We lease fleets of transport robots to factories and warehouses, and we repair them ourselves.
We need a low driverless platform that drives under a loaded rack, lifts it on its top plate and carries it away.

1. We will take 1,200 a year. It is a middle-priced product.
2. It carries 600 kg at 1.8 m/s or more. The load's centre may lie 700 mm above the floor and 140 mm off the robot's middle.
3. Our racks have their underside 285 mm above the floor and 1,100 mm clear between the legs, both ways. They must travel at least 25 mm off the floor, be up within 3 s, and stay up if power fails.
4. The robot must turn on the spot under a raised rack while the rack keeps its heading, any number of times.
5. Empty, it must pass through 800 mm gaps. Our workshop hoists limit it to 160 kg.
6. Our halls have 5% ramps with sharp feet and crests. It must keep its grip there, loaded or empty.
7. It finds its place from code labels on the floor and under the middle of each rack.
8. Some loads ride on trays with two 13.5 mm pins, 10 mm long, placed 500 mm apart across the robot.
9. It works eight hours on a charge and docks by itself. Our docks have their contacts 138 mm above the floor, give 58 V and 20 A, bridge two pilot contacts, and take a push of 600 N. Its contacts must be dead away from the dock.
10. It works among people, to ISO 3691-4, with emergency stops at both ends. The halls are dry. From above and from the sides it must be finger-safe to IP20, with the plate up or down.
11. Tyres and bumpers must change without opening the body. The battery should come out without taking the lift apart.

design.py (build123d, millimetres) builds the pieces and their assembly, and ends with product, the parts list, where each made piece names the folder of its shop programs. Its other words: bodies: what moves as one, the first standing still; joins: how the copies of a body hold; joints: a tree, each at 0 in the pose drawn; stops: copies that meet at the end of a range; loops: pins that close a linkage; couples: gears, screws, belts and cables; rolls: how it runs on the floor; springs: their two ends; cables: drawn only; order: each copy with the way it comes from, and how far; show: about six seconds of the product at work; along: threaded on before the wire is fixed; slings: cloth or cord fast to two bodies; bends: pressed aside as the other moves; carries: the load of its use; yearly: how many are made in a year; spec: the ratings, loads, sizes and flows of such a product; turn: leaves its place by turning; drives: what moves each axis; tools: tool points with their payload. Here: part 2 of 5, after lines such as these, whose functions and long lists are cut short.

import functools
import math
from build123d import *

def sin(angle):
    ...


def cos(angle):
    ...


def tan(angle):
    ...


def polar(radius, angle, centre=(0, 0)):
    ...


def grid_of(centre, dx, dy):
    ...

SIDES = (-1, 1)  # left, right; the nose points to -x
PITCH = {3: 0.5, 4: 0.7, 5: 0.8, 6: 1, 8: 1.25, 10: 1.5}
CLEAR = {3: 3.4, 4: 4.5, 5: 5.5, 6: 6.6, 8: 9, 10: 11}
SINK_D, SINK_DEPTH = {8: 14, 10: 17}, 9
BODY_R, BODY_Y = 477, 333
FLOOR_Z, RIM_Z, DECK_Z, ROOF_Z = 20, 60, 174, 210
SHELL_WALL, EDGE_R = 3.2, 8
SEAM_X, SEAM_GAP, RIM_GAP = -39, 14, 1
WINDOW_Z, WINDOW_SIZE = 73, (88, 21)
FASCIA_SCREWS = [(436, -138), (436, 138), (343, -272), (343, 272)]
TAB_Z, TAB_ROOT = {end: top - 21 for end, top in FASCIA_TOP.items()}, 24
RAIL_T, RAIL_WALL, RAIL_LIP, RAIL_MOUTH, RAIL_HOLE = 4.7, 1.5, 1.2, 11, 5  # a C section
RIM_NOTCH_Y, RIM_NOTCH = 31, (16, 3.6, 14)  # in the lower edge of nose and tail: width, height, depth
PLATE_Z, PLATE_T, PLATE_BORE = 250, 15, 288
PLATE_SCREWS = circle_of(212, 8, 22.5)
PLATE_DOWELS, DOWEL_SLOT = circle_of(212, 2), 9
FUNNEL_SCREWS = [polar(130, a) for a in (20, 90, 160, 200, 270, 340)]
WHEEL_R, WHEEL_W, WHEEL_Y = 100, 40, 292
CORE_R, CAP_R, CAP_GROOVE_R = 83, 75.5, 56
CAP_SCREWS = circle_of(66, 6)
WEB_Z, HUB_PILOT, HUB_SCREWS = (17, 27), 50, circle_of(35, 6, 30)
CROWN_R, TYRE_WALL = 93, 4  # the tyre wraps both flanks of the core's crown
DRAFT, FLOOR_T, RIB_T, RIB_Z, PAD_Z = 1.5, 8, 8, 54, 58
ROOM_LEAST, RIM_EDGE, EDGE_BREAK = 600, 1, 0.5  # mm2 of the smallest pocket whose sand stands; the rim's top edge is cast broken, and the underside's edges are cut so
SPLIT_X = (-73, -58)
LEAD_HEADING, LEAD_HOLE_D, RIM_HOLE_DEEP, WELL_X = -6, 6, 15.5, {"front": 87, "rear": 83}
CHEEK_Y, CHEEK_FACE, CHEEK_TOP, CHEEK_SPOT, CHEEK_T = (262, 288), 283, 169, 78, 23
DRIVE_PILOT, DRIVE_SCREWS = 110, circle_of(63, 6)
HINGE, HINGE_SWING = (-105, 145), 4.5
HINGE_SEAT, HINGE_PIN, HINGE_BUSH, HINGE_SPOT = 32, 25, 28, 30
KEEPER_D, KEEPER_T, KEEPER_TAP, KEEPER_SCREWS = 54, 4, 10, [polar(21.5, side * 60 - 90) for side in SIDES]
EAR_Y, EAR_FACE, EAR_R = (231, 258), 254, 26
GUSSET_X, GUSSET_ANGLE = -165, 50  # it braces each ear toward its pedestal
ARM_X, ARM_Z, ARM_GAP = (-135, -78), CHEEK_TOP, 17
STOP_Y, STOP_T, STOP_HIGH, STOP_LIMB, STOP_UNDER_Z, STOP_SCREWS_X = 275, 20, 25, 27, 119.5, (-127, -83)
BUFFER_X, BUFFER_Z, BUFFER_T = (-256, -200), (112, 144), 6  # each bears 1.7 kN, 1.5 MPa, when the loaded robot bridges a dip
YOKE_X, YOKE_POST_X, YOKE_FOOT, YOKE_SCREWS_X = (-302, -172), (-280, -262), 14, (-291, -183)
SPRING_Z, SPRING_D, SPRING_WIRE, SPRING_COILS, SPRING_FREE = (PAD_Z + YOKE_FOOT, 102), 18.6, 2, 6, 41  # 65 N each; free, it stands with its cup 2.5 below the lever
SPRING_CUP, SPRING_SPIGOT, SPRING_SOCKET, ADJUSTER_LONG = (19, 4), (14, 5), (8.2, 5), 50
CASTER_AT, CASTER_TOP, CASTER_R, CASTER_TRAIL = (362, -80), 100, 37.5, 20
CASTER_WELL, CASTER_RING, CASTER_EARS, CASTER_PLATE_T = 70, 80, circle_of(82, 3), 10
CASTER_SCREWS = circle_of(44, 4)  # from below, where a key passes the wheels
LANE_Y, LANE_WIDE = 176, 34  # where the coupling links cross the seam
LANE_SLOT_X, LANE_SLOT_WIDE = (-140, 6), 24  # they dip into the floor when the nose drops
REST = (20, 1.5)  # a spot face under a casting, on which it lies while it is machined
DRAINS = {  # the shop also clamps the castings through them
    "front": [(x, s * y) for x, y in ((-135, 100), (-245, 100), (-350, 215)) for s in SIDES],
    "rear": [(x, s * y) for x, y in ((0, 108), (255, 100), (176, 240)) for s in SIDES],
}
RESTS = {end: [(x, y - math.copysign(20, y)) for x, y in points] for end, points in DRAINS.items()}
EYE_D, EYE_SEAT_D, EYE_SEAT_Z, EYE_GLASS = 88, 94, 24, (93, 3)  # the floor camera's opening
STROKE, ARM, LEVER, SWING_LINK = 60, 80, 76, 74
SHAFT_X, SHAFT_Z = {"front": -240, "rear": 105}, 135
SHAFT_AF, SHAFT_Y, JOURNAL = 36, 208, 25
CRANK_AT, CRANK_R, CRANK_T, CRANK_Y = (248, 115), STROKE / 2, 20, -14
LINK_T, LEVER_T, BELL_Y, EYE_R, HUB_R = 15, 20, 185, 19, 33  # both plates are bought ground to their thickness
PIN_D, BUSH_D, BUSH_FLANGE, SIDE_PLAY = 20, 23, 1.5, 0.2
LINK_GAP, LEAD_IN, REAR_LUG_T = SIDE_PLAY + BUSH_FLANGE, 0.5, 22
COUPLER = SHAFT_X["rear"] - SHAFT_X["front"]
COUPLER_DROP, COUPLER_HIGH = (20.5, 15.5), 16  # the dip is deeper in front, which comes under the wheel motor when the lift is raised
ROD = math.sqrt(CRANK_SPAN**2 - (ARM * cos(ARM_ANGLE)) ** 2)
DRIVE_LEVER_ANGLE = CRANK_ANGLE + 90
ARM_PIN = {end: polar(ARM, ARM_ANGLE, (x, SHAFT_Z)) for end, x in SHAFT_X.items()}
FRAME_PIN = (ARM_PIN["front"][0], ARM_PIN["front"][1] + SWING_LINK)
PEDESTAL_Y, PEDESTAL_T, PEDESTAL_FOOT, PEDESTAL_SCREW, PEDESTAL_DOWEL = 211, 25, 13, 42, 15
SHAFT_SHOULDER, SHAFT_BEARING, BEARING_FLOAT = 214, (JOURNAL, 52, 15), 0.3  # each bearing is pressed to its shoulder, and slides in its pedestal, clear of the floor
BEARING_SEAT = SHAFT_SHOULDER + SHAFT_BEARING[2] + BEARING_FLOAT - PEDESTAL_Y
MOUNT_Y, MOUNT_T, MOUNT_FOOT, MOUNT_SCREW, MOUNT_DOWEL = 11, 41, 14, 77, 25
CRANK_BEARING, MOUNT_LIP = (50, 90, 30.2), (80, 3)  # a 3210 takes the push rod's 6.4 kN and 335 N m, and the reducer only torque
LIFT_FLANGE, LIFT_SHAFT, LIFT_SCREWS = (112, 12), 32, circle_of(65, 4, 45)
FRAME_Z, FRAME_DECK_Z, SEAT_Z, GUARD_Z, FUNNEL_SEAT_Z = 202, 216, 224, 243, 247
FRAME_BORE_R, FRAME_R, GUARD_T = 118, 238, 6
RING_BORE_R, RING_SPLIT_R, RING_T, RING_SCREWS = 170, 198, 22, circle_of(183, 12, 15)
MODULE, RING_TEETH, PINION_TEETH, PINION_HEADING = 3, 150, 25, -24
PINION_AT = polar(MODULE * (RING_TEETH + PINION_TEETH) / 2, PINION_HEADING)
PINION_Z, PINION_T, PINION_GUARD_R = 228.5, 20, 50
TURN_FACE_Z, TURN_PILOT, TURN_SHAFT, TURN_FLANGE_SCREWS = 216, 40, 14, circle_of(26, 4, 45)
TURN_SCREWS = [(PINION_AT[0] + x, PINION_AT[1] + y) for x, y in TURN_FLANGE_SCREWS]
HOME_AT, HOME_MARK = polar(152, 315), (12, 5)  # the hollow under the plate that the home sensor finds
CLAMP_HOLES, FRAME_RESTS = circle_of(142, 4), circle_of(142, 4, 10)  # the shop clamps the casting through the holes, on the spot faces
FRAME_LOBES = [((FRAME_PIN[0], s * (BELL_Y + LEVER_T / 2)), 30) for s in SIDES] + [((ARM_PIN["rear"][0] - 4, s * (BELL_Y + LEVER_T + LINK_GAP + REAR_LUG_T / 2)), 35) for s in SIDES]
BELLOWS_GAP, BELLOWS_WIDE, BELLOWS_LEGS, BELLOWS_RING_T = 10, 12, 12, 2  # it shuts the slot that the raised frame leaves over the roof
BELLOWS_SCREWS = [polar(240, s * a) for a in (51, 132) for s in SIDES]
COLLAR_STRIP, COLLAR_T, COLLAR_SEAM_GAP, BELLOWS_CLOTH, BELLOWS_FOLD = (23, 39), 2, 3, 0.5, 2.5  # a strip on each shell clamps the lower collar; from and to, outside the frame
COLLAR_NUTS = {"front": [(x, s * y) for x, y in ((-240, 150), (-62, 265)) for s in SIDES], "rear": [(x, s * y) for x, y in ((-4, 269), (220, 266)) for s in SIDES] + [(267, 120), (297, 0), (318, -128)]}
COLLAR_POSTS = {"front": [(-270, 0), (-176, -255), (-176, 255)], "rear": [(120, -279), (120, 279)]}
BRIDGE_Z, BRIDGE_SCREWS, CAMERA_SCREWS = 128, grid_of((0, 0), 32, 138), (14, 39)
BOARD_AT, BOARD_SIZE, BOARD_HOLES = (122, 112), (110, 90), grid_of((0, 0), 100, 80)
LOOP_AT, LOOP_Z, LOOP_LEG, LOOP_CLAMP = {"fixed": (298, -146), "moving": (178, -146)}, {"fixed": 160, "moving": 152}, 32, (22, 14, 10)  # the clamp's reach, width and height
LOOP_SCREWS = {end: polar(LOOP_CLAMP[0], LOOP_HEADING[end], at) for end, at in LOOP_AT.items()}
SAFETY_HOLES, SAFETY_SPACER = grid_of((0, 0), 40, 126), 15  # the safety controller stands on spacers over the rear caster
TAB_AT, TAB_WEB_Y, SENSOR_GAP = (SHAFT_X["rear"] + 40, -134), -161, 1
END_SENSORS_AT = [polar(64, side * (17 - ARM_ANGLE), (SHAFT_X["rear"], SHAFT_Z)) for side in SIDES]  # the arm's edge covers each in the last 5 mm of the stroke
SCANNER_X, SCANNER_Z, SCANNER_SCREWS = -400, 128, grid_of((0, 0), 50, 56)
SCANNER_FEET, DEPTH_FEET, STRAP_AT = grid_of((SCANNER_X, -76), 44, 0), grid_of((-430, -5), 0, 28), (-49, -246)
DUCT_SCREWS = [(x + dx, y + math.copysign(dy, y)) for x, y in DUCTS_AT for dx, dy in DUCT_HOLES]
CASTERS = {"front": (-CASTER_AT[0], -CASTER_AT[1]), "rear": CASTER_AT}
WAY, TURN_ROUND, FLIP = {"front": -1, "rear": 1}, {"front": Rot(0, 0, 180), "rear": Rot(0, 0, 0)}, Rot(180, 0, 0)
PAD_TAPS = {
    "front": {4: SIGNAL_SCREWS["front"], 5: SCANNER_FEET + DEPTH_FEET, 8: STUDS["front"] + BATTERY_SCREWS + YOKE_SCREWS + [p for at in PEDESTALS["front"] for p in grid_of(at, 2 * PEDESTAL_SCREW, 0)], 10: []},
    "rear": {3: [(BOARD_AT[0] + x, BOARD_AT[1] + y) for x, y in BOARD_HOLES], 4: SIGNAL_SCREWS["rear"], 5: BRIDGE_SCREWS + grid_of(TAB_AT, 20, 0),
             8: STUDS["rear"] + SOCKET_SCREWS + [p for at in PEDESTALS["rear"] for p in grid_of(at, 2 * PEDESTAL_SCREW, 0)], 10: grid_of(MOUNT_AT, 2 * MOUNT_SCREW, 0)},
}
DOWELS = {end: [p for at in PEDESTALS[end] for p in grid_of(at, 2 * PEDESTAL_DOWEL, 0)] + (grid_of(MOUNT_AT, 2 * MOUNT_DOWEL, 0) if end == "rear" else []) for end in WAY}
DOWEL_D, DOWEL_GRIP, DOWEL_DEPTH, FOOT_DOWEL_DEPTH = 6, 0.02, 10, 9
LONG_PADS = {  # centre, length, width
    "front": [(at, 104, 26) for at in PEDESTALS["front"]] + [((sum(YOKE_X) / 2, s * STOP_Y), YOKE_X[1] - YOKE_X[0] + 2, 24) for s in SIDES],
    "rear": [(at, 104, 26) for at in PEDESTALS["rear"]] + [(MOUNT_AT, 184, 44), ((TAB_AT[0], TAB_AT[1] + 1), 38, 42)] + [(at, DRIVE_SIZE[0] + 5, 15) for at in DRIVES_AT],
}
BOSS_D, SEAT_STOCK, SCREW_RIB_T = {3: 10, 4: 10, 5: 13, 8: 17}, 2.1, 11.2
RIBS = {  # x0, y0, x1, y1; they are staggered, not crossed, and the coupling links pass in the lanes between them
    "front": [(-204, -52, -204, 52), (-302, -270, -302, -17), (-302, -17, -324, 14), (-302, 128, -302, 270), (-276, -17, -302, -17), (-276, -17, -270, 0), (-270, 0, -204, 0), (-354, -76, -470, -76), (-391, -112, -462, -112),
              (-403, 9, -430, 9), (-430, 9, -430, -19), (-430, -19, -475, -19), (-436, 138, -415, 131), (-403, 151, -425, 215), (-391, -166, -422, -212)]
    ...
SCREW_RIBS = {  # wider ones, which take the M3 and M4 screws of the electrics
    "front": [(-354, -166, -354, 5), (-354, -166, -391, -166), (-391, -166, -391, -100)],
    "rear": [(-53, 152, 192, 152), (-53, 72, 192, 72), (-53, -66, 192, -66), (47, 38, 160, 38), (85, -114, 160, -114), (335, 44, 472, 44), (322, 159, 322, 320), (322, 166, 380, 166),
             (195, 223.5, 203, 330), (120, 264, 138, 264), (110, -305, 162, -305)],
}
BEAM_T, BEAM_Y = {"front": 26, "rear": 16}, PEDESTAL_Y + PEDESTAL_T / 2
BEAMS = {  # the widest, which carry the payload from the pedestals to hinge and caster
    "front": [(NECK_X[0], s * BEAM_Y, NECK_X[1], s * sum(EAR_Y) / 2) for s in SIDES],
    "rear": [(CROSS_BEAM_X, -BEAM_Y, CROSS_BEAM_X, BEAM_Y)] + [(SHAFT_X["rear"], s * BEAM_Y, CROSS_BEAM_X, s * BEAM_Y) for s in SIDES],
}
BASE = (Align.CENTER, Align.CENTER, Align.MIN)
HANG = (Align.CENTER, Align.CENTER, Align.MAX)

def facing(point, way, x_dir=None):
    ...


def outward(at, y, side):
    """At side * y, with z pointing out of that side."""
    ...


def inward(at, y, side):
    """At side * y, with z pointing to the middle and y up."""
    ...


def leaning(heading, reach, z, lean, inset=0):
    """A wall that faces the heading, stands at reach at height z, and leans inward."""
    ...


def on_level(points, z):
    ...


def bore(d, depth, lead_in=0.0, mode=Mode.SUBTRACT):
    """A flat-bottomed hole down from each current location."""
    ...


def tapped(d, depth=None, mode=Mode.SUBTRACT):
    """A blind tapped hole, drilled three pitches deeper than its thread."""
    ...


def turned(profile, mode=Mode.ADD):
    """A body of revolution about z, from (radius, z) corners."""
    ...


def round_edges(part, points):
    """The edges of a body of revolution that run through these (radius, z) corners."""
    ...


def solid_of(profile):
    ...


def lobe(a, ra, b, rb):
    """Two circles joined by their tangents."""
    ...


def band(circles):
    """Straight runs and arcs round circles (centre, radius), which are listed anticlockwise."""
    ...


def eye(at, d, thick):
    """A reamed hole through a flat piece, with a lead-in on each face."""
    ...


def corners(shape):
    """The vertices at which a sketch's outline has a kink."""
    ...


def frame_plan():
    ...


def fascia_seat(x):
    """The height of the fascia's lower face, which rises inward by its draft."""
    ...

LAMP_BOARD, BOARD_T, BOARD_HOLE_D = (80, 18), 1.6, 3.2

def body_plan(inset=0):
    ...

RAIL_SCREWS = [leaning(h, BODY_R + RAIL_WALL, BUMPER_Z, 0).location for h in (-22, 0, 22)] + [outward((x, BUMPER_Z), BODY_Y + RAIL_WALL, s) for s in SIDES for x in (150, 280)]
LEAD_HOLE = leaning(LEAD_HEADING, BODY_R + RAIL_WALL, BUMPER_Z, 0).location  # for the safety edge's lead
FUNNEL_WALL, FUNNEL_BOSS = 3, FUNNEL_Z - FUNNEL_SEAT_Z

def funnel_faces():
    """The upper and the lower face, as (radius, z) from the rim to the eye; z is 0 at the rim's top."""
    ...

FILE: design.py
def make_funnel():
    upper, lower = funnel_faces()
    with BuildPart() as funnel:
        turned(upper + lower[::-1])
        fillet(round_edges(funnel, (upper[2], lower[1], lower[3])), FUNNEL_WALL / 2)
        with Locations(*on_level(FUNNEL_SCREWS, -FUNNEL_BOSS)):
            Cone(7.4, 7.55, FUNNEL_BOSS - 1, align=BASE)
        with Locations(*FUNNEL_SCREWS):
            Cone(5.1, 5.25, FUNNEL_BOSS - FUNNEL_WALL, align=HANG, mode=Mode.SUBTRACT)
            bore(CLEAR[5], FUNNEL_BOSS)
    return funnel.part


def frame_band(grow):
    """The lift frame's plan with its bays bridged."""
    front_left, front_right, rear_left, rear_right = FRAME_LOBES
    return band([(centre, radius + grow) for centre, radius in (rear_right, front_right, ((0, 0), FRAME_R), front_left, rear_left, (PINION_AT, PINION_GUARD_R))])


def make_bellows():
    """Folded, from the roof up to its ring, with a flat collar at each end. Stiffeners in the folds keep a finger from pushing them in.
    Over the shells' seam, which works 5 mm either way, the lower collar is parted and the folds are sewn with slack."""
    high, reach, path = GUARD_Z - ROOF_Z, BELLOWS_WIDE - BELLOWS_FOLD, frame_band(BELLOWS_GAP).wire()
    folds = [(reach * (k % 2), BELLOWS_CLOTH + (high - 2 * BELLOWS_CLOTH) * k / BELLOWS_LEGS) for k in range(BELLOWS_LEGS + 1)]
    collar = COLLAR_STRIP[1] - BELLOWS_GAP
    outside = [(collar, 0), (collar, BELLOWS_CLOTH), *[(r + BELLOWS_FOLD, z) for r, z in folds], (BELLOWS_WIDE, high - BELLOWS_CLOTH), (BELLOWS_WIDE, high)]
    start = path @ 0
    out = (path % 0).cross(Vector(0, 0, 1))
    out *= math.copysign(1, out.dot(start))
    with BuildPart() as bellows:
        with BuildSketch(Plane(start, x_dir=out, z_dir=out.cross(Vector(0, 0, 1)))):
            Polygon((0, 0), *outside, (0, high), *folds[::-1], align=None)
        sweep(path=path)
        with Locations((SEAM_X, 0, BELLOWS_CLOTH)):
            Box(SEAM_GAP, 2 * BODY_Y, 1, align=HANG, mode=Mode.SUBTRACT)
        with Locations(*on_level([at for end in WAY for at in collar_screws(end)], BELLOWS_CLOTH)):
            bore(CLEAR[6], 1)
    return bellows.part


def collar_screws(end):
    return COLLAR_POSTS[end] + COLLAR_NUTS[end]


def collar_strip_outline(end):
    inside, outside = map(frame_band, COLLAR_STRIP)
    with BuildSketch() as outline:
        add(outside)
        add(inside, mode=Mode.SUBTRACT)
        split(bisect_by=Plane.YZ.offset(SEAM_X + WAY[end] * (SEAM_GAP / 2 + COLLAR_SEAM_GAP)), keep=Keep.TOP if end == "rear" else Keep.BOTTOM)
        fillet(corners(outline.sketch_local), 3)
    return outline.sketch


def collar_strip(end):
    with BuildPart() as strip:
        extrude(collar_strip_outline(end), amount=COLLAR_T, dir=(0, 0, 1))
        with Locations(*on_level(collar_screws(end), COLLAR_T)):
            bore(CLEAR[6], COLLAR_T)
    return strip.part


def make_front_bellows_clamp():
    return collar_strip("front")


def make_rear_bellows_clamp():
    return collar_strip("rear")


def bellows_ring_outline():
    outside, inside = frame_band(BELLOWS_GAP + BELLOWS_WIDE), guard_plan(GUARD_T - 1)
    with BuildSketch() as outline:
        add(outside)
        add(inside, mode=Mode.SUBTRACT)
    return outline.sketch


def make_bellows_ring():
    with BuildPart() as ring:
        extrude(bellows_ring_outline(), amount=BELLOWS_RING_T, dir=(0, 0, 1))
        with Locations(*on_level(BELLOWS_SCREWS, BELLOWS_RING_T)):
            bore(CLEAR[6], BELLOWS_RING_T)
    return ring.part


# Wheels: z runs outward from the inner face.

CORE_INNER_R = 75


def crown_profile():
    """The tyre's seat, from the inner face to the outer."""
    half = [(CORE_R, 0), (CORE_R, TYRE_WALL), (CROWN_R - 1, TYRE_WALL), (CROWN_R, TYRE_WALL + 1)]
    return half + [(r, WHEEL_W - z) for r, z in half[::-1]]


def core_profile():
    low, high, pilot = *WEB_Z, HUB_PILOT / 2
    return [(pilot + 0.5, low), (CORE_INNER_R - 3, low), (CORE_INNER_R, low - 3), (CORE_INNER_R + 0.6, 0), *crown_profile(), (CAP_R + 1, WHEEL_W),
            (CAP_R + 0.5, WHEEL_W - 0.5), (CAP_R + 0.5, high), (pilot, high), (pilot, low + 0.5)]


def make_wheel_core():
    """The crown is knurled, kept free of paint, and primed for the tyre"""
    with BuildPart() as core:
        turned(core_profile())
        with Locations(*on_level(HUB_SCREWS, WEB_Z[1])):
            bore(CLEAR[8], WEB_Z[1] - WEB_Z[0])
        with Locations(*on_level(CAP_SCREWS, WEB_Z[1])):
            bore(5, WEB_Z[1] - WEB_Z[0])
    return core.part


def make_tyre():
    with BuildPart() as tyre:
        turned([(WHEEL_R, WHEEL_W), (WHEEL_R, 0), *crown_profile()])
        fillet(tyre.edges().filter_by(GeomType.CIRCLE).sort_by(SortBy.RADIUS)[-2:], 2.5)
    return tyre.part


CAP_HIGH, CAP_WALL = WHEEL_W - WEB_Z[1], 2.6


def make_wheel_cap():
    top, under, g = CAP_HIGH, CAP_HIGH - CAP_WALL, CAP_GROOVE_R
    corner = (CAP_R - CAP_WALL, under)
    with BuildPart() as cap:
        turned([(0, top), (g - 1, top), (g - 0.6, top - 1.2), (g + 0.6, top - 1.2), (g + 1, top), (CAP_R - 0.8, top), (CAP_R - 0.2, top - 0.6), (CAP_R, 0), (CAP_R - 2.3, 0), corner, (0, under)])
        fillet(round_edges(cap, [corner]), CAP_WALL / 2)
        with Locations(*CAP_SCREWS):
            Cone(7.6, 7.8, under + 0.5, align=BASE)
        with Locations(*on_level(CAP_SCREWS, top)):
            Cone(5.2, 5.5, top - 3, align=HANG, mode=Mode.SUBTRACT)
            bore(CLEAR[5], top)
    return cap.part


# Castings. With stock they are the patterns' shapes.


def drafted(shape, z0, z1, angle=DRAFT):
    """Each face of a flat shape, drawn from z0 to z1 and narrowing on its way."""
    solids = [Solid.extrude_taper(face if face.normal_at().Z > 0 else -face, (0, 0, abs(z1 - z0)), angle) for face in shape.faces()]
    return [(solid if z1 > z0 else solid.mirror(Plane.XY)).moved(Pos(0, 0, z0)) for solid in solids]


def chassis_plan(end, inset=0):
    """A half's plan, cut back at the seam and at both wheels."""
    with BuildSketch() as plan:
        add(body_plan(inset))
        split(bisect_by=Plane.YZ.offset(SPLIT_X[end == "rear"] + WAY[end] * inset), keep=Keep.TOP if end == "rear" else Keep.BOTTOM)
        with Locations((0, -BODY_Y), (0, BODY_Y)):
            Rectangle(2 * (WELL_X[end] + 2.8 * inset), 2 * (BODY_Y - 280 + 1.6 * inset), mode=Mode.SUBTRACT)
        if end == "front":
            with Locations((0, -275.5), (0, 275.5)):  # room for the rear half's arms
                Rectangle(2 * (ARM_GAP - ARM_X[0] + inset), 33 + 2 * inset, mode=Mode.SUBTRACT)
    return plan.sketch


def pad_shapes(end):
    """Centre, length, width and corner radius of what rises from the ribs to the machined level."""
    covered = lambda p: any(abs(p[0] - at[0]) < length / 2 and abs(p[1] - at[1]) < width / 2 for at, length, width in LONG_PADS[end])
    long = [(at, length, width, width / 2 if length == width else 7) for at, length, width in LONG_PADS[end]]
    return long + [(p, BOSS_D[d], BOSS_D[d], BOSS_D[d] / 2) for d, points in PAD_TAPS[end].items() for p in points if not covered(p)]


def pad_plan(shapes, grow=0):
    with BuildSketch() as plan:
        for at, length, width, radius in shapes:
            with Locations(at):
                if length == width:
                    Circle(radius + grow)
                else:
                    RectangleRounded(length + 2 * grow, width + 2 * grow, radius + grow)
    return plan.sketch


def fascia_bosses(end):
    return [(WAY[end] * x, y, fascia_seat(x)) for x, y in FASCIA_SCREWS]


def caster_ears(end):
    return [(CASTERS[end][0] + x, CASTERS[end][1] + y) for x, y in CASTER_EARS]


@functools.cache
def caster_plan(grow=0):
    with BuildSketch() as plan:
        Circle(CASTER_RING + grow)
        with Locations(*CASTER_EARS):
            Circle(12 + grow)
        offset(amount=8)
        offset(amount=-8)
    return plan.sketch


@functools.cache
def chassis_pockets(end):
    """The rooms between rim, ribs and bosses, with round corners."""
    bosses = [((x, y), BOSS_D[5], BOSS_D[5], BOSS_D[5] / 2) for x, y, _ in fascia_bosses(end)]
    with BuildSketch() as ribs:
        for lines, thick in ((RIBS[end], RIB_T), (SCREW_RIBS[end], SCREW_RIB_T), (BEAMS[end], BEAM_T[end])):
            for x0, y0, x1, y1 in lines:
                with Locations(((x0 + x1) / 2, (y0 + y1) / 2)):
                    SlotCenterToCenter(math.hypot(x1 - x0, y1 - y0), thick, math.degrees(math.atan2(y1 - y0, x1 - x0)))
    with BuildSketch() as rooms:
        add(chassis_plan(end, RIB_T + 1))
        for y in (-LANE_Y, LANE_Y):
            with Locations((sum(SPLIT_X) / 2, y)):
                Rectangle(50, LANE_WIDE)
        add([ribs.sketch, pad_plan(pad_shapes(end) + bosses, 0.5), Pos(*CASTERS[end]) * caster_plan(0.5)], mode=Mode.SUBTRACT)
    return [rounded(face) for face in rooms.faces() if face.area > ROOM_LEAST]


def rounded(face, radius=5):
    """A room's outline with every corner made round."""
    outline = face.outer_wire().offset_2d(-radius).offset_2d(radius).offset_2d(2).offset_2d(-2)
    return Face(outline)


def cheek(side, stock):
    """The upright that carries a wheel gearmotor, with the arm that reaches forward to the hinge."""
    nose, neck = ARM_X
    with BuildPart() as wall:
        with BuildSketch(Plane.XZ.offset(-side * sum(CHEEK_Y) / 2)):
            Polygon((nose - 3, FLOOR_Z), (104, FLOOR_Z), (103, RIM_Z - 3), (76, 112), (52, 156), (30, CHEEK_TOP), (neck + 3, CHEEK_TOP), (neck + 2, ARM_Z + stock), (nose, ARM_Z + stock), align=None)
        extrude(amount=20, both=True)
        split(bisect_by=leaning(side * 90, CHEEK_Y[1], FLOOR_Z, 1), keep=Keep.BOTTOM)
        split(bisect_by=leaning(-side * 90, -CHEEK_Y[0], FLOOR_Z, DRAFT), keep=Keep.BOTTOM)
    return wall.part


def ear(side):
    """The front half's lug for the hinge, with its gusset."""
    with BuildPart() as lug:
        with BuildSketch(Plane.XZ.offset(-side * sum(EAR_Y) / 2)):
            add(lobe((HINGE[0], FLOOR_Z), EAR_R + 5, HINGE, EAR_R))
            Polygon((GUSSET_X, RIB_Z), (HINGE[0], RIB_Z), (HINGE[0], RIB_Z + (HINGE[0] - GUSSET_X) * tan(GUSSET_ANGLE)), align=None)
        extrude(amount=20, both=True)
        split(bisect_by=Plane.XY.offset(FLOOR_Z + 2))
        split(bisect_by=leaning(side * 90, EAR_Y[1] - 0.3, FLOOR_Z, 1), keep=Keep.BOTTOM)
        split(bisect_by=leaning(-side * 90, -EAR_Y[0], FLOOR_Z, 1), keep=Keep.BOTTOM)
    return lug.part


@functools.cache
def chassis_tray(end):
    """Floor, rim and ribs."""
    with BuildSketch() as plan:
        add(chassis_plan(end))
        fillet(corners(plan.sketch_local), 3)
    rooms = [room for face in chassis_pockets(end) for room in drafted(face, RIB_Z, FLOOR_Z + FLOOR_T)]
    rooms = [room.fillet(3, room.edges().group_by(Axis.Z)[0]) for room in rooms]
    with BuildSketch() as lanes:
        with Locations(*grid_of((sum(LANE_SLOT_X) / 2, 0), 0, 2 * LANE_Y)):
            SlotOverall(LANE_SLOT_X[1] - LANE_SLOT_X[0], LANE_SLOT_WIDE)
    well = WELL_X[end]
    with BuildPart() as tray:
        add(drafted(plan.sketch, FLOOR_Z, RIM_Z, 1))
        chamfer(tray.edges().group_by(Axis.Z)[-1], RIM_EDGE)
        add(drafted(body_plan(RIB_T), RIM_Z, RIB_Z, 3), mode=Mode.SUBTRACT)
        with BuildSketch(Plane.XZ.offset(281), Plane.XZ.offset(-BODY_Y)):
            Polygon((-well, 33), (well, 33), (well + 18, RIM_Z + 1), (-well - 18, RIM_Z + 1), align=None)
        extrude(amount=BODY_Y - 281, mode=Mode.SUBTRACT)
        with Locations((*CASTERS[end], FLOOR_Z)):
            Cone(CASTER_WELL, CASTER_WELL + (RIB_Z - FLOOR_Z) * tan(DRAFT), RIB_Z - FLOOR_Z, align=BASE, mode=Mode.SUBTRACT)
        if end == "rear":
            with Locations((0, 0, FLOOR_Z)):
                Cone(EYE_D / 2, EYE_D / 2 + 0.5, FLOOR_T + 1, align=BASE, mode=Mode.SUBTRACT)
        add(rooms + drafted(lanes.sketch, FLOOR_Z + FLOOR_T + 1, FLOOR_Z), mode=Mode.SUBTRACT)
    return tray.part


def caster_ring(end, stock):
    with BuildPart() as ring:
        add(drafted(caster_plan(), RIB_Z, CASTER_TOP + stock, 1))
        with Locations((0, 0, RIB_Z)):
            Cone(CASTER_WELL + 1.2, CASTER_WELL + 2.2, 55, align=BASE, mode=Mode.SUBTRACT)
    return ring.part.moved(Pos(*CASTERS[end]))


def chassis_casting(end, stock=0):
    seats = [Pos(x, y, RIB_Z) * Cone(BOSS_D[5] / 2, BOSS_D[5] / 2 - 0.3, z + min(stock, SEAT_STOCK) - RIB_Z, align=BASE, mode=Mode.PRIVATE) for x, y, z in fascia_bosses(end)]
    pads = drafted(pad_plan(pad_shapes(end)), RIB_Z, PAD_Z + stock, 2)
    uprights = [cheek(side, stock) if end == "rear" else ear(side) for side in SIDES]
    with BuildPart() as casting:
        add(chassis_tray(end))
        add(pads + seats + uprights + [caster_ring(end, stock)])
    return casting.part


def rail_screws(end):
    return [TURN_ROUND[end] * place for place in RAIL_SCREWS]


def top_holes(end):
    """Thread size and mouth of each tapped hole that is drilled from above."""
    holes = {d: on_level(points, PAD_Z) for d, points in PAD_TAPS[end].items()}
    holes[5] = holes[5] + fascia_bosses(end)
    holes[10] = holes[10] + on_level(caster_ears(end), CASTER_TOP)
    if end == "rear":
        holes[8] = holes[8] + [(x, s * STOP_Y, ARM_Z) for s in SIDES for x in STOP_SCREWS_X]
        holes[4] = holes[4] + on_level(DUCT_SCREWS, CHEEK_TOP)
    return holes


def rim_notches(end):
    wide, _, deep = RIM_NOTCH
    with BuildSketch(Plane.XY.offset(FLOOR_Z)) as notches:
        with Locations(*grid_of((WAY[end] * BODY_R, 0), 0, 2 * RIM_NOTCH_Y)):
            RectangleRounded(2 * deep, wide, 5)
    return notches.sketch


def hinge_seat(side):
    """The spot face for a hinge pin's flange, with y up."""
    return outward(HINGE, CHEEK_FACE, side) * Rot(0, 0, 90 + 90 * side)


def chassis_holes(end):
    """All that is machined out of a half, as solids."""
    notches = rim_notches(end)
    with BuildPart() as holes:
        extrude(notches, amount=RIM_NOTCH[1], dir=(0, 0, 1))
        with Locations(*[facing((*at, FLOOR_Z), (0, 0, -1)) for at in RESTS[end]]):
            bore(*REST, mode=Mode.ADD)
        for d, points in top_holes(end).items():
            with Locations(*points):
                tapped(d, mode=Mode.ADD)
        with Locations(*on_level(DOWELS[end], PAD_Z)):
            bore(DOWEL_D - DOWEL_GRIP, DOWEL_DEPTH, mode=Mode.ADD)
            bore(DOWEL_D - 0.2, DOWEL_DEPTH + 2, mode=Mode.ADD)
        with Locations(*on_level(DRAINS[end], FLOOR_Z + FLOOR_T)):
            bore(CLEAR[6], FLOOR_T, mode=Mode.ADD)
        with Locations(*rail_screws(end)):
            bore(4, RAIL_WALL + RIM_HOLE_DEEP, mode=Mode.ADD)
        with Locations(TURN_ROUND[end] * LEAD_HOLE):
            bore(LEAD_HOLE_D, RAIL_WALL + RIM_HOLE_DEEP, mode=Mode.ADD)
        if end == "rear":
            with Locations((0, 0, EYE_SEAT_Z)):
                Cylinder(EYE_SEAT_D / 2, FLOOR_T, align=BASE)
        for side in SIDES:
            if end == "front":
                with Locations(outward(HINGE, EAR_FACE, side)):
                    Cylinder(HINGE_SPOT, 10, align=BASE)
                    bore(HINGE_BUSH, CHEEK_T, 0.8, Mode.ADD)
                continue
            with Locations(outward((0, WHEEL_R), CHEEK_FACE, side)):
                Cylinder(CHEEK_SPOT, 10, align=BASE)
                bore(DRIVE_PILOT, CHEEK_T, 0.8, Mode.ADD)
                with Locations(*DRIVE_SCREWS):
                    bore(8, CHEEK_T, mode=Mode.ADD)
            with Locations(hinge_seat(side)):
                Cylinder(HINGE_SPOT, 10, align=BASE)
                bore(HINGE_SEAT, CHEEK_T, 0.8, Mode.ADD)
                with Locations(*KEEPER_SCREWS):
                    tapped(5, KEEPER_TAP, Mode.ADD)
    return holes.part


def chassis(end):
    casting, holes = chassis_casting(end), chassis_holes(end)
    with BuildPart() as half:
        add(casting)
        add(holes, mode=Mode.SUBTRACT)
        chamfer(half.faces().sort_by(Axis.Z)[0].edges(), EDGE_BREAK)
    return half.part


def make_front_chassis():
    return chassis("front")


def make_rear_chassis():
    return chassis("rear")


FRONT_LUG_Y, OUTER_Y = (BELL_Y, BELL_Y + LEVER_T), BELL_Y + LEVER_T + LINK_GAP
REAR_LUG_Y, SWING_Y = (OUTER_Y, OUTER_Y + REAR_LUG_T), (OUTER_Y, OUTER_Y + LINK_T)
FRAME_KEEPER_D, FRAME_KEEPER_SCREWS = 42, [polar(16, 90 + side * 45) for side in SIDES]
FRAME_PINS = [outward(ARM_PIN["rear"], REAR_LUG_Y[1], side) * Rot(0, 0, 90 + 90 * side) for side in SIDES]
LUG_STOCK, LUG_FACED_Z = 2.2, {"front": FRAME_Z - 3, "rear": 158}
LUGS = {"front": (FRAME_PIN, FRONT_LUG_Y), "rear": (ARM_PIN["rear"], REAR_LUG_Y)}


def frame_lug(end, side):
    (x, z), (y0, y1) = LUGS[end]
    root, radius = ((x, FRAME_Z + 4), 22) if end == "front" else ((x - 4, FRAME_Z + 4), 28)
    with BuildPart() as lug:
        with BuildSketch(Plane.XZ.offset(-side * (y0 + y1) / 2)):
            add(lobe(root, radius, (x, z), 20))
        extrude(amount=20, both=True)
        split(bisect_by=Plane.XY.offset(FRAME_Z + 1), keep=Keep.BOTTOM)
        split(bisect_by=leaning(side * 90, y1 + LUG_STOCK, z - 20, -1), keep=Keep.BOTTOM)
        split(bisect_by=leaning(-side * 90, -y0 + LUG_STOCK, z - 20, -1), keep=Keep.BOTTOM)
    return lug.part


SPIGOT_H, SPIGOT_R, TURN_POCKET = 3, (162, RING_BORE_R - 0.1), 64
RELIEF_R, RELIEF_WIDE, RELIEF_DEEP = 179.5, 19, 13.5  # pockets under the ring's seat keep the wall even


@functools.cache
def guard_plan(inset=0):
    """The wall round the slewing ring's teeth and the pinion."""
    with BuildSketch() as guard:
        Circle(FRAME_R - 2)
        add(lobe((PINION_AT[0] * 0.8, PINION_AT[1] * 0.8), PINION_GUARD_R - 0.5, PINION_AT, PINION_GUARD_R - 2))
        offset(amount=11)
        offset(amount=-11)
        if inset:
            offset(amount=-inset)
    return guard.sketch


def frame_casting(stock=0):
    trough = drafted(guard_plan(GUARD_T - 1), GUARD_Z + 3, FRAME_DECK_Z)
    wall = drafted(guard_plan(), FRAME_DECK_Z, GUARD_Z)[0] - trough
    deck = drafted(frame_plan(), FRAME_DECK_Z, FRAME_Z)
    lugs = [frame_lug(end, side) for end in LUGS for side in SIDES]
    arcs = [CenterArc((0, 0), RELIEF_R, math.degrees(math.atan2(y, x)) + 5.5, 360 / len(RING_SCREWS) - 11) for x, y in RING_SCREWS]
    reliefs = [relief for arc in arcs for relief in drafted(SlotArc(arc, RELIEF_WIDE), FRAME_Z, FRAME_Z + RELIEF_DEEP, 5)]
    with BuildPart() as casting:
        add(deck + [wall] + lugs)
        turned([(SPIGOT_R[0] - 0.6, FRAME_Z + 1), (RING_SPLIT_R - 1.3, FRAME_Z + 1), (RING_SPLIT_R - 2, SEAT_Z + stock), (SPIGOT_R[1] + stock, SEAT_Z + stock),
                (SPIGOT_R[1] + stock * 0.9, SEAT_Z + SPIGOT_H), (SPIGOT_R[0], SEAT_Z + SPIGOT_H)])
        for points, radius, z in (([PINION_AT], 38, SEAT_Z + stock), ([HOME_AT], 8.5, SEAT_Z + stock), (FUNNEL_SCREWS, 7.5, FUNNEL_SEAT_Z), (BELLOWS_SCREWS, 7, GUARD_Z)):
            with Locations(*on_level(points, FRAME_DECK_Z)):
                Cone(radius + (z - FRAME_DECK_Z) * tan(DRAFT), radius, z - FRAME_DECK_Z, align=BASE)
        with Locations((0, 0, FRAME_Z)):
            Cone(FRAME_BORE_R + 0.4, FRAME_BORE_R, FRAME_DECK_Z - FRAME_Z, align=BASE, mode=Mode.SUBTRACT)
        add(reliefs, mode=Mode.SUBTRACT)
        with Locations((*PINION_AT, FRAME_Z)):
            Cone(TURN_POCKET / 2 - 2.5, TURN_POCKET / 2 - 3, TURN_FACE_Z - FRAME_Z - 2.5, align=BASE, mode=Mode.SUBTRACT)
    return casting.part


def make_lift_frame():
    casting = frame_casting()
    with BuildPart() as frame:
        add(casting)
        for end, ((x, z), (y0, y1)) in LUGS.items():
            for side in SIDES:
                with Locations(*[(x, side * y, LUG_FACED_Z[end]) for y in (y0 - 5, y1 + 5)]):
                    Box(80, 10, 100, align=HANG, mode=Mode.SUBTRACT)
                with Locations(outward((x, z), y1, side) if end == "rear" else inward((x, z), y0, side)):
                    bore(PIN_D, y1 - y0, LEAD_IN)
        with Locations(*FRAME_PINS):
            with Locations(*FRAME_KEEPER_SCREWS):
                tapped(5, KEEPER_TAP)
        with Locations(*[facing((*at, FRAME_Z), (0, 0, -1)) for at in FRAME_RESTS]):
            bore(*REST)
        with Locations(*on_level(RING_SCREWS, SEAT_Z)):
            bore(8, SEAT_Z - FRAME_Z)
        with Locations(*on_level(FUNNEL_SCREWS, FUNNEL_SEAT_Z), *on_level(BELLOWS_SCREWS, GUARD_Z)):
            tapped(5)
        with Locations((*PINION_AT, TURN_FACE_Z)):
            bore(TURN_POCKET, TURN_FACE_Z - FRAME_Z)
        with Locations((*PINION_AT, SEAT_Z)):
            bore(TURN_PILOT, SEAT_Z - FRAME_Z)
        with Locations(*on_level(TURN_SCREWS, SEAT_Z)):
            bore(CLEAR[5], SEAT_Z - FRAME_Z)
        with Locations((*HOME_AT, SEAT_Z)):
            bore(8, SEAT_Z - FRAME_Z)
        with Locations((*LOOP_SCREWS["moving"], FRAME_DECK_Z)):
            bore(5, FRAME_DECK_Z - FRAME_Z)
        with Locations(*on_level(CLAMP_HOLES, FRAME_DECK_Z)):
            bore(CLEAR[6], FRAME_DECK_Z - FRAME_Z)
    return frame.part


# Hinge and springs

KEEPER_REACH, JOURNAL_REACH = CHEEK_FACE - EAR_FACE - BUSH_FLANGE - 0.3, 22


def hinge_pin_profile():
    seat, pin, end = (HINGE_SEAT - 0.03) / 2, (HINGE_PIN - 0.05) / 2, -KEEPER_REACH - JOURNAL_REACH
    return [(0, KEEPER_T), (KEEPER_D / 2 - 0.5, KEEPER_T), (KEEPER_D / 2, KEEPER_T - 0.5), (KEEPER_D / 2, 0), (seat, 0), (seat, 0.8 - KEEPER_REACH), (seat - 0.8, -KEEPER_REACH),
            (pin, -KEEPER_REACH), (pin, end + 1), (pin - 1, end), (0, end)]


def keeper_pin(profile, screws):
    with BuildPart() as pin:
        turned(profile)
        with Locations(*on_level(screws, KEEPER_T)):
            bore(CLEAR[5], KEEPER_T)
    return pin.part


def make_hinge_pin():
    return keeper_pin(hinge_pin_profile(), KEEPER_SCREWS)


def stud_profile(d, length):
    """A threaded end below z = 0, with its relief under the shoulder."""
    root, relief = d / 2 - 0.7 * PITCH[d], 2 * PITCH[d]
    return [(0, -length), (root, -length), (d / 2, 0.7 * PITCH[d] - length), (d / 2, -relief), (root, -relief), (root, 0), (0, 0)]


def ring(outside, inside, high):
    with BuildPart() as part:
        Cylinder(outside / 2, high, align=BASE)
        Hole(inside / 2)
    return part.part

def make_spring():
    return ring(SPRING_D, SPRING_D - 2 * SPRING_WIRE, SPRING_Z[1] - SPRING_Z[0])


def make_spring_cup():
    """Its spigot centres it on the spring, and the adjusting screw stands in its socket."""
    (flange, thick), (spigot, long) = SPRING_CUP, SPRING_SPIGOT
    with BuildPart() as cup:
        turned([(0, -long), (spigot / 2 - LEAD_IN, -long), (spigot / 2, LEAD_IN - long), (spigot / 2, 0), (flange / 2, 0), (flange / 2, thick), (0, thick)])
        with Locations((0, 0, thick)):
            bore(*SPRING_SOCKET, LEAD_IN)
    return cup.part


def make_buffer():
    with BuildPart() as buffer:
        with BuildSketch():
            RectangleRounded(BUFFER_X[1] - BUFFER_X[0], STOP_T, 1)
        extrude(amount=BUFFER_T)
    return buffer.part


def swung(point, angle):
    """Where a point of the front half (x, z) comes when the nose rises by the angle."""
    x, z = point[0] - HINGE[0], point[1] - HINGE[1]
    return (HINGE[0] + x * cos(angle) + z * sin(angle), HINGE[1] + z * cos(angle) - x * sin(angle))


TONGUE_ROOT = swung((BUFFER_X[1] + 8, BUFFER_Z[1]), -HINGE_SWING)


def stop_lever_outline():
    """Seen from the side. Each face of its tongue lies flat on a buffer at one end of the swing."""
    (tip, root), (low, high), nose, heel, top = BUFFER_X, BUFFER_Z, ARM_X[0] - 5, ARM_X[1] + 3, ARM_Z + STOP_HIGH
    under, over, limb = [swung((x, low), HINGE_SWING) for x in (root, tip)], swung((tip + 2, high), -HINGE_SWING), nose - STOP_LIMB
    with BuildSketch() as outline:
        Polygon((heel, ARM_Z), (heel, top), (nose - 4, top), (limb, ARM_Z), (limb, TONGUE_ROOT[1]), TONGUE_ROOT, over, under[1], (under[0][0], STOP_UNDER_Z), (nose, STOP_UNDER_Z), (nose, ARM_Z), align=None)
        fillet(outline.vertices().sort_by_distance((limb, TONGUE_ROOT[1]))[0], 6)
        fillet(outline.vertices().sort_by_distance((nose, ARM_Z))[0], 3)
        with Locations(HINGE):
            Circle(KEEPER_D / 2 + 1, mode=Mode.SUBTRACT)  # room for the hinge pin's flange
    return outline.sketch


STOP_LEVER_HOLES = [facing((x, ARM_Z + STOP_HIGH, STOP_T / 2), (0, 1, 0)) for x in STOP_SCREWS_X]
ADJUSTER_HOLE, ADJUSTER_TAP = facing((YOKE_SCREWS_X[1], TONGUE_ROOT[1], STOP_T / 2), (0, 1, 0)), TONGUE_ROOT[1] - STOP_UNDER_Z
YOKE_HOLES = [facing((x, PAD_Z + YOKE_FOOT, STOP_T / 2), (0, 1, 0)) for x in YOKE_SCREWS_X]


def make_stop_lever():
    with BuildPart() as lever:
        extrude(stop_lever_outline(), amount=STOP_T, dir=(0, 0, 1))
        with Locations(*STOP_LEVER_HOLES):
            bore(CLEAR[8], STOP_HIGH)
        with Locations(ADJUSTER_HOLE):
            bore(8, ADJUSTER_TAP)
    return lever.part


def yoke_outline():
    """Seen from the side: two feet, and a jaw over and under the stop lever's tongue."""
    (toe, heel), (back, throat), mouth = YOKE_X, YOKE_POST_X, BUFFER_X[1] + 2
    foot, low, high = PAD_Z + YOKE_FOOT, BUFFER_Z[0] - BUFFER_T, BUFFER_Z[1] + BUFFER_T
    with BuildSketch() as outline:
        Polygon((toe, PAD_Z), (heel, PAD_Z), (heel, foot), (mouth, foot), (mouth, low), (throat, low), (throat, high), (mouth, high),
                (mouth, high + YOKE_FOOT), (back, high + YOKE_FOOT), (back, foot), (toe, foot), align=None)
        fillet([v for v in outline.vertices() if back - 1 < v.X < mouth + 1], 3)
    return outline.sketch


def make_stop_yoke():
    with BuildPart() as yoke:
        extrude(yoke_outline(), amount=STOP_T, dir=(0, 0, 1))
        with Locations(*YOKE_HOLES):
            bore(CLEAR[8], YOKE_FOOT)
    return yoke.part


def make_caster_plate():
    with BuildPart() as plate:
        extrude(caster_plan(-1), amount=CASTER_PLATE_T)
        for points, d in ((CASTER_EARS, CLEAR[10]), (CASTER_SCREWS, 8), (SAFETY_HOLES, 5)):
            with Locations(*on_level(points, CASTER_PLATE_T)):
                bore(d, CASTER_PLATE_T)
    return plate.part


POST_AF, POST_STUD, POST_TAP = 12, 14, 14
POST_LENGTHS = {"Shell post": ROOF_Z - SHELL_WALL - PAD_Z, "Cable post": LOOP_Z["fixed"] - PAD_Z, **{f"{end.title()} fascia post": z - PAD_Z for end, z in TAB_Z.items()}}


def post(name):
    with BuildPart() as part:
        with BuildSketch():
            RegularPolygon(POST_AF / 2, 6, major_radius=False)
        extrude(amount=POST_LENGTHS[name])
        turned(stud_profile(8, POST_STUD))
        with Locations((0, 0, POST_LENGTHS[name])):
            tapped(5, POST_TAP)
    return part.part


def make_shell_post():
    return post("Shell post")


def make_cable_post():
    return post("Cable post")


def make_front_fascia_post():
    return post("Front fascia post")


def make_rear_fascia_post():
    return post("Rear fascia post")


# Lift linkage. Flat pieces lie in x-y with their pivot at the origin.

COLLAR_D, HEX_PLAY, HEX_LEAD_IN, SET_SCREW = 31, 0.06, 2.5, 8
DOG = (5.5, 4)  # the point of an ISO 4028 M8 set screw, which places each lever along its shaft
DOG_HOLES = [facing((0, SHAFT_AF / 2, z), (0, 1, 0)) for z in (-BELL_Y - LEVER_T / 2, -CRANK_Y - LEVER_T / 2, BELL_Y + LEVER_T / 2)]


def shaft_end_profile():
    r, end = (JOURNAL + 0.012) / 2, SHAFT_SHOULDER + 17
    return [(0, SHAFT_Y), (COLLAR_D / 2, SHAFT_Y), (COLLAR_D / 2, SHAFT_SHOULDER), (r, SHAFT_SHOULDER), (r, end - 1), (r - 1, end), (0, end)]


def hexagon_end_profile():
    """The chamfer that leads the levers on."""
    return [(SHAFT_AF / 2 - 1, SHAFT_Y), (SHAFT_AF / 2 + 3.5, SHAFT_Y - HEX_LEAD_IN)]


def make_cross_shaft():
    with BuildPart() as shaft:
        with BuildSketch():
            RegularPolygon(SHAFT_AF / 2, 6, major_radius=False)
        extrude(amount=SHAFT_Y, both=True)
        turned([(0, SHAFT_Y), *hexagon_end_profile(), *[(r, -z) for r, z in hexagon_end_profile()[::-1]], (0, -SHAFT_Y)], Mode.INTERSECT)
        for side in SIDES:
            turned([(r, side * z) for r, z in shaft_end_profile()])
        with Locations(*DOG_HOLES):
            bore(DOG[0], DOG[1] + 1)
    return shaft.part


def lever_outline(tips):
    with BuildSketch() as outline:
        add([lobe((0, 0), HUB_R, tip, EYE_R) for tip in tips])
        if len(tips) > 1:
            fillet([v for v in corners(outline.sketch_local) if v.X > 0 > v.Y], 16)
    return outline.sketch


LEVERS = {  # each eye's place and diameter
    "bell crank": {(ARM, 0): PIN_D, (0, -LEVER): PIN_D},
    "rear bell crank": {(ARM, 0): BUSH_D, (0, -LEVER): PIN_D},
    "drive lever": {polar(ARM, DRIVE_LEVER_ANGLE): PIN_D},
}


def lever(name):
    with BuildPart() as part:
        extrude(lever_outline(list(LEVERS[name])), amount=LEVER_T)
        with BuildSketch():
            RegularPolygon((SHAFT_AF + HEX_PLAY) / 2, 6, major_radius=False)
        extrude(amount=LEVER_T, mode=Mode.SUBTRACT)
        for at, d in LEVERS[name].items():
            eye(at, d, LEVER_T)
        with Locations(facing((0, HUB_R + 1, LEVER_T / 2), (0, 1, 0))):
            bore(SET_SCREW, HUB_R - 12)
    return part.part


def make_bell_crank():
    return lever("bell crank")


def make_rear_bell_crank():
    return lever("rear bell crank")


def make_drive_lever():
    return lever("drive lever")


CRANK_D, CRANK_SHOULDER_D, CRANK_GRIP = 98, 57, 18
CRANK_KEY, CRANK_GROOVE = (10, 3.3), (47, 2.15)  # DIN 6885 keyway: width, depth in the hub; DIN 471 groove
CRANK_SHOULDER = MOUNT_Y + MOUNT_LIP[1] - CRANK_Y - CRANK_T
CRANK_CLIP_Z = -CRANK_SHOULDER - CRANK_BEARING[2]
CRANK_END, CRANK_VENT = CRANK_CLIP_Z - CRANK_GROOVE[1] - 4.5, (-CRANK_R - 5, 0)


def crank_hub_profile():
    """From the hub's end to the back of the disc, which is z = 0."""
    seat = (CRANK_BEARING[0] + 0.012) / 2
    return [(seat - 1, CRANK_END), (seat, CRANK_END + 1), (seat, -CRANK_SHOULDER), (CRANK_SHOULDER_D / 2, -CRANK_SHOULDER), (CRANK_SHOULDER_D / 2, 0), (CRANK_D / 2, 0)]


def make_crank():
    bore_r, (groove_d, groove_wide) = LIFT_SHAFT / 2, CRANK_GROOVE
    with BuildPart() as crank:
        turned([(bore_r, CRANK_END + LEAD_IN), (bore_r + LEAD_IN, CRANK_END), *crank_hub_profile(), (CRANK_D / 2, CRANK_T), (bore_r, CRANK_T)])
        turned([(groove_d / 2, CRANK_CLIP_Z), (CRANK_D / 2, CRANK_CLIP_Z), (CRANK_D / 2, CRANK_CLIP_Z - groove_wide), (groove_d / 2, CRANK_CLIP_Z - groove_wide)], Mode.SUBTRACT)
        with Locations((-CRANK_R, 0, CRANK_T)):
            bore(PIN_D, CRANK_GRIP, LEAD_IN)
        with Locations((*CRANK_VENT, CRANK_T)):
            bore(3, CRANK_T)
        Box(bore_r + CRANK_KEY[1], CRANK_KEY[0], 2 * MOUNT_T + CRANK_T, align=(Align.MIN, Align.CENTER, Align.CENTER), mode=Mode.SUBTRACT)
    return crank.part


def link_outline(length, high, drop=None):
    """Two eyes and a bar, which may dip between them."""
    with BuildSketch() as outline:
        if drop:
            way = [(0, 0), (length - 185, -drop[0]), (length - 26, -drop[1]), (length, 0)]
            add([lobe(a, high / 2 + (3 if a[1] == 0 else 0), b, high / 2 + (3 if b[1] == 0 else 0)) for a, b in zip(way, way[1:])])
        else:
            Rectangle(length, high, align=(Align.MIN, Align.CENTER))
        with Locations((0, 0), (length, 0)):
            Circle(EYE_R)
        offset(amount=8)
        offset(amount=-8)
    return outline.sketch


LINKS = {"push rod": (ROD, 26), "coupling link": (COUPLER, COUPLER_HIGH, COUPLER_DROP), "swinging link": (SWING_LINK, 28)}


def link(name):
    with BuildPart() as part:
        extrude(link_outline(*LINKS[name]), amount=LINK_T)
        for x in (0, LINKS[name][0]):
            eye((x, 0), BUSH_D, LINK_T)
    return part.part


def make_push_rod():
    return link("push rod")


def make_coupling_link():
    return link("coupling link")


def make_swinging_link():
    return link("swinging link")


PIN_HEAD, CLIP_GROOVE, CLIP_T = (24, 3), (19, 1.3), 1.2  # DIN 471 groove
PIN_RUN = LINK_GAP + LINK_T + 0.5


def pin_profile(grip):
    """From z = 0 a press seat, then the journal and the circlip's groove."""
    seat, run, groove, neck = (PIN_D + 0.04) / 2, (PIN_D - 0.05) / 2, CLIP_GROOVE[0] / 2, grip + PIN_RUN
    end = neck + CLIP_GROOVE[1] + 2.7
    return [(seat, 0), (seat, grip - 1), (run, grip - 0.5), (run, neck), (groove, neck), (groove, neck + CLIP_GROOVE[1]), (run, neck + CLIP_GROOVE[1]), (run, end - 1), (run - 1, end), (0, end)]


def make_link_pin():
    head, high = PIN_HEAD[0] / 2, PIN_HEAD[1]
    return solid_of([(0, -high), (head - 0.5, -high), (head, 0.5 - high), (head, 0), *pin_profile(LEVER_T)])


def make_crank_pin():
    """It has no head, and stops on the floor of its hole."""
    (seat, _), *rest = pin_profile(CRANK_GRIP)
    return solid_of([(0, 0), (seat - LEAD_IN, 0), (seat, LEAD_IN), *rest])


def frame_pin_profile():
    """A slip fit through the frame's lug and the rear bell crank's bush."""
    pin, flange, end = (PIN_D - 0.04) / 2, FRAME_KEEPER_D / 2, -REAR_LUG_T - LINK_GAP - LINK_T - 3
    return [(0, KEEPER_T), (flange - 0.5, KEEPER_T), (flange, KEEPER_T - 0.5), (flange, 0), (pin, 0), (pin, end + 2), (pin - 1.5, end), (0, end)]


def make_frame_pin():
    return keeper_pin(frame_pin_profile(), FRAME_KEEPER_SCREWS)


def stand_outline(head_r, drop, waist, screw, foot, toe):
    """A round head on a waist and two feet; the head's centre is the origin."""
    with BuildSketch() as outline:
        with BuildLine():
            Polyline(polar(head_r, 0), (waist, foot - drop), (screw + toe, foot - drop), (screw + toe, -drop), (-screw - toe, -drop), (-screw - toe, foot - drop), (-waist, foot - drop), polar(head_r, 180))
            ThreePointArc(polar(head_r, 180), (0, head_r), polar(head_r, 0))
        make_face()
        fillet([v for v in outline.vertices() if abs(abs(v.X) - waist) < 0.01 and v.Y < -1], 6.5)
    return outline.sketch


PEDESTAL = (34, SHAFT_Z - PAD_Z, 28, PEDESTAL_SCREW, PEDESTAL_FOOT, 9)
MOUNT = (58, CRANK_AT[1] - PAD_Z, 58, MOUNT_SCREW, MOUNT_FOOT, 13)
BEARING_D, BEARING_BACK, MOUNT_BORE, LIFT_TAP = SHAFT_BEARING[1] + 0.02, 45, CRANK_BEARING[1] - 0.02, 20  # H7 and M7


def stand_feet(shape, thick, d, dowel):
    _, drop, _, screw, foot, _ = shape
    with Locations(*[facing((x, -drop, thick / 2), (0, -1, 0)) for x in (-screw, screw)]):
        bore(CLEAR[d], foot + 0.5)
    with Locations(*[facing((x, -drop, thick / 2), (0, -1, 0)) for x in (-dowel, dowel)]):
        bore(DOWEL_D + 0.1, FOOT_DOWEL_DEPTH, LEAD_IN)


def make_pedestal():
    with BuildPart() as pedestal:
        extrude(stand_outline(*PEDESTAL), amount=PEDESTAL_T)
        with Locations((0, 0, PEDESTAL_T)):
            bore(BEARING_D, BEARING_SEAT, 0.8)
            bore(BEARING_BACK, PEDESTAL_T)
        stand_feet(PEDESTAL, PEDESTAL_T, 8, PEDESTAL_DOWEL)
    return pedestal.part


def mount_outline():
    """A square head for the reducer's flange, on two feet."""
    half, drop, _, screw, foot, toe = MOUNT
    with BuildSketch() as outline:
        with Locations((0, -drop)):
            Rectangle(2 * half, half + drop, align=(Align.CENTER, Align.MIN))
            Rectangle(2 * (screw + toe), foot, align=(Align.CENTER, Align.MIN))
        fillet([v for v in outline.vertices() if abs(abs(v.X) - half) < 0.01], 9)
    return outline.sketch


def make_lift_motor_bracket():
    """One bore takes the crank's bearing and, behind it, the reducer's pilot."""
    with BuildPart() as bracket:
        extrude(mount_outline(), amount=MOUNT_T)
        with Locations((0, 0, MOUNT_T)):
            bore(MOUNT_BORE, MOUNT_T - MOUNT_LIP[1], 0.8)
            bore(MOUNT_LIP[0], MOUNT_T)
        with Locations(*on_level(LIFT_SCREWS, MOUNT_T)):
            tapped(8, LIFT_TAP)
        stand_feet(MOUNT, MOUNT_T, 10, MOUNT_DOWEL)
    return bracket.part


# Turning gear


def gear_outline(teeth, backlash):
    """Involute teeth of 20 degrees, the first on +x."""
    pitch = MODULE * teeth / 2
    base, tip, root = pitch * cos(20), pitch + MODULE, pitch - 1.25 * MODULE
    involute = lambda r: math.degrees(math.tan(a := math.acos(min(1, base / r))) - a)
    half = lambda r: 90 / teeth - math.degrees(backlash / 2 / pitch) + involute(pitch) - involute(r)
    start = max(root, base)
    radii = [start, start + 0.35 * (tip - start), tip]
    edges = []
    for k in range(teeth):
        at = k * 360 / teeth
        up, down = ([polar(r, at + s * half(r)) for r in radii] for s in SIDES)
        foot, heel, following = polar(root, at - half(start)), polar(root, at + half(start)), polar(root, at + 360 / teeth - half(start))
        if teeth > 100:  # straight flanks on the large ring
            edges += [Edge.make_line(a, b) for a, b in ((up[0], up[-1]), (up[-1], down[-1]), (down[-1], down[0]), (heel, following))]
        else:
            edges += [Edge.make_line(foot, up[0]), Edge.make_three_point_arc(*up), Edge.make_line(up[-1], down[-1]), Edge.make_three_point_arc(*down), Edge.make_line(down[0], heel), Edge.make_line(heel, following)]
    return Face(Wire(edges))


PINION_BACKLASH, PINION_KEY, PINION_SINK = 0.2, (5, 2.3), (24, 5)  # DIN 6885 keyway


def make_pinion():
    with BuildPart() as pinion:
        extrude(gear_outline(PINION_TEETH, PINION_BACKLASH), amount=PINION_T, dir=(0, 0, 1))
        with Locations((0, 0, PINION_T)):
            bore(*PINION_SINK)
            bore(TURN_SHAFT, PINION_T)
        Box(TURN_SHAFT / 2 + PINION_KEY[1], PINION_KEY[0], PINION_T, align=(Align.MIN, Align.CENTER, Align.MIN), mode=Mode.SUBTRACT)
    return pinion.part


RING_LIFT = PLATE_Z - SEAT_Z - RING_T


def make_slewing_inner_ring():
    """Balls and seals of the bought ring aren't drawn."""
    with BuildPart() as inner:
        turned([(RING_BORE_R + 0.5, 0), (RING_SPLIT_R - 0.1, 0), (RING_SPLIT_R - 0.1, 10), (RING_SPLIT_R + 2.9, 13), (RING_SPLIT_R - 0.1, 16), (RING_SPLIT_R - 0.1, RING_T), (RING_BORE_R, RING_T), (RING_BORE_R, 0.5)])
        with Locations(*on_level(RING_SCREWS, RING_T)):
            CounterBoreHole(CLEAR[8] / 2, SINK_D[8] / 2, SINK_DEPTH)
    return inner.part


def make_slewing_outer_ring():
    with BuildPart() as outer:
        extrude(Rot(0, 0, PINION_HEADING) * gear_outline(RING_TEETH, 0.2), amount=RING_T, dir=(0, 0, 1))
        turned([(0, 0), (RING_SPLIT_R, 0), (RING_SPLIT_R, 10 - RING_LIFT), (RING_SPLIT_R + 3, 13 - RING_LIFT), (RING_SPLIT_R, 16 - RING_LIFT), (RING_SPLIT_R, RING_T), (0, RING_T)], Mode.SUBTRACT)
        with Locations(*on_level(PLATE_SCREWS, RING_T)):
            bore(8, RING_T)
        with Locations(*on_level(PLATE_DOWELS, RING_T)):
            bore(DOWEL_D - DOWEL_GRIP, DOWEL_DEPTH)
    return outer.part


# Bent brackets: thickness, width, middle line (x, z), and holes (leg, x or z, y, diameter).

DEPTH_X, DEPTH_DEEP, DEPTH_SCREWS = -474, 25, grid_of((0, 0), 45, 0)
BRACKETS = {
    "camera bridge": (2, 56, [(-80, 1), (-53, 1), (-53, BRIDGE_Z - PAD_Z - 1), (53, BRIDGE_Z - PAD_Z - 1), (53, 1), (80, 1)],
                      [(0 if y < 0 else 4, y, x, CLEAR[5]) for x, y in BRIDGE_SCREWS] + [(2, y, x, CLEAR[4]) for x, y in grid_of((0, 0), 2 * CAMERA_SCREWS[0], 2 * CAMERA_SCREWS[1])]),
    "scanner bracket": (3, 76, [(-90, 1.5), (-56, 1.5), (-56, SCANNER_Z - PAD_Z - 1.5), (42, SCANNER_Z - PAD_Z - 1.5)],
                        [(0, y, x - SCANNER_X, CLEAR[5]) for x, y in SCANNER_FEET] + [(2, y, x, CLEAR[5]) for x, y in SCANNER_SCREWS]),
    "depth camera bracket": (2, 54, [(-25, 1), (-1, 1), (-1, 30)],
                             [(0, DEPTH_X + DEPTH_DEEP - x, -y, CLEAR[5]) for x, y in DEPTH_FEET] + [(1, WINDOW_Z - PAD_Z, y, CLEAR[3]) for y, _ in DEPTH_SCREWS]),
    "sensor bracket": (2, 36, [(-35, 1), (0, 1), (0, END_SENSORS_AT[1][1] - PAD_Z + 9)],
                       [(0, TAB_WEB_Y - TAB_AT[1], y, CLEAR[5]) for y in (-10, 10)] + [(1, z - PAD_Z, x - TAB_AT[0], 8.3) for x, z in END_SENSORS_AT]),
}


def bracket(name):
    """Bent with an inside radius of one thickness."""
    thick, wide, line, holes = BRACKETS[name]
    with BuildPart() as part:
        with BuildSketch(Plane.XZ):
            with BuildLine():
                FilletPolyline(*line, radius=1.5 * thick)
                offset(amount=thick / 2, side=Side.LEFT, closed=True)
            make_face()
            with BuildLine():
                FilletPolyline(*line, radius=1.5 * thick)
                offset(amount=thick / 2, side=Side.RIGHT, closed=True)
            make_face()
        extrude(amount=wide / 2, both=True)
        for leg, along, y, d in holes:
            (x0, z0), (x1, z1) = line[leg : leg + 2]
            with Locations(facing((along, y, z0), (0, 0, 1)) if z0 == z1 else facing((x0, y, along), (1, 0, 0))):
                Cylinder(d / 2, thick + 1, mode=Mode.SUBTRACT)
    return part.part


def make_camera_bridge():
    return bracket("camera bridge")


def make_scanner_bracket():
    return bracket("scanner bracket")


def make_depth_camera_bracket():
    return bracket("depth camera bracket")


def make_sensor_bracket():
    return bracket("sensor bracket")


BOARD_PLUGS = {
    "safety": (-26, -38), "computer": (0, -38), "charging": (18, -38), "supply": (37, -38),
    "left lamp": (-37, 38), "right lamp": (-25, 38), "edge": (-10, 38), "button": (12, 38), "key": (36, 38),
    "inertial unit": (49, 12), "display": (49, -10), "lower sensor": (-49, -9), "upper sensor": (-49, 9),
}


def make_interface_board():
    with BuildPart() as board:
        with BuildSketch():
            RectangleRounded(*BOARD_SIZE, 3)
            with Locations(*BOARD_HOLES):
                Circle(BOARD_HOLE_D / 2, mode=Mode.SUBTRACT)
        extrude(amount=BOARD_T)
    return board.part


# Standard parts

SOCKET_AF = {3: 2.5, 4: 3, 5: 4, 8: 6, 10: 8}
CAP_HEAD = {3: 5.5, 4: 7, 5: 8.5, 8: 13, 10: 16}


def socket(across, top, deep):
    with BuildSketch(Plane.XY.offset(top)) as hexagon:
        RegularPolygon(across / 2, 6, major_radius=False)
    extrude(hexagon.sketch, amount=-deep, mode=Mode.SUBTRACT)
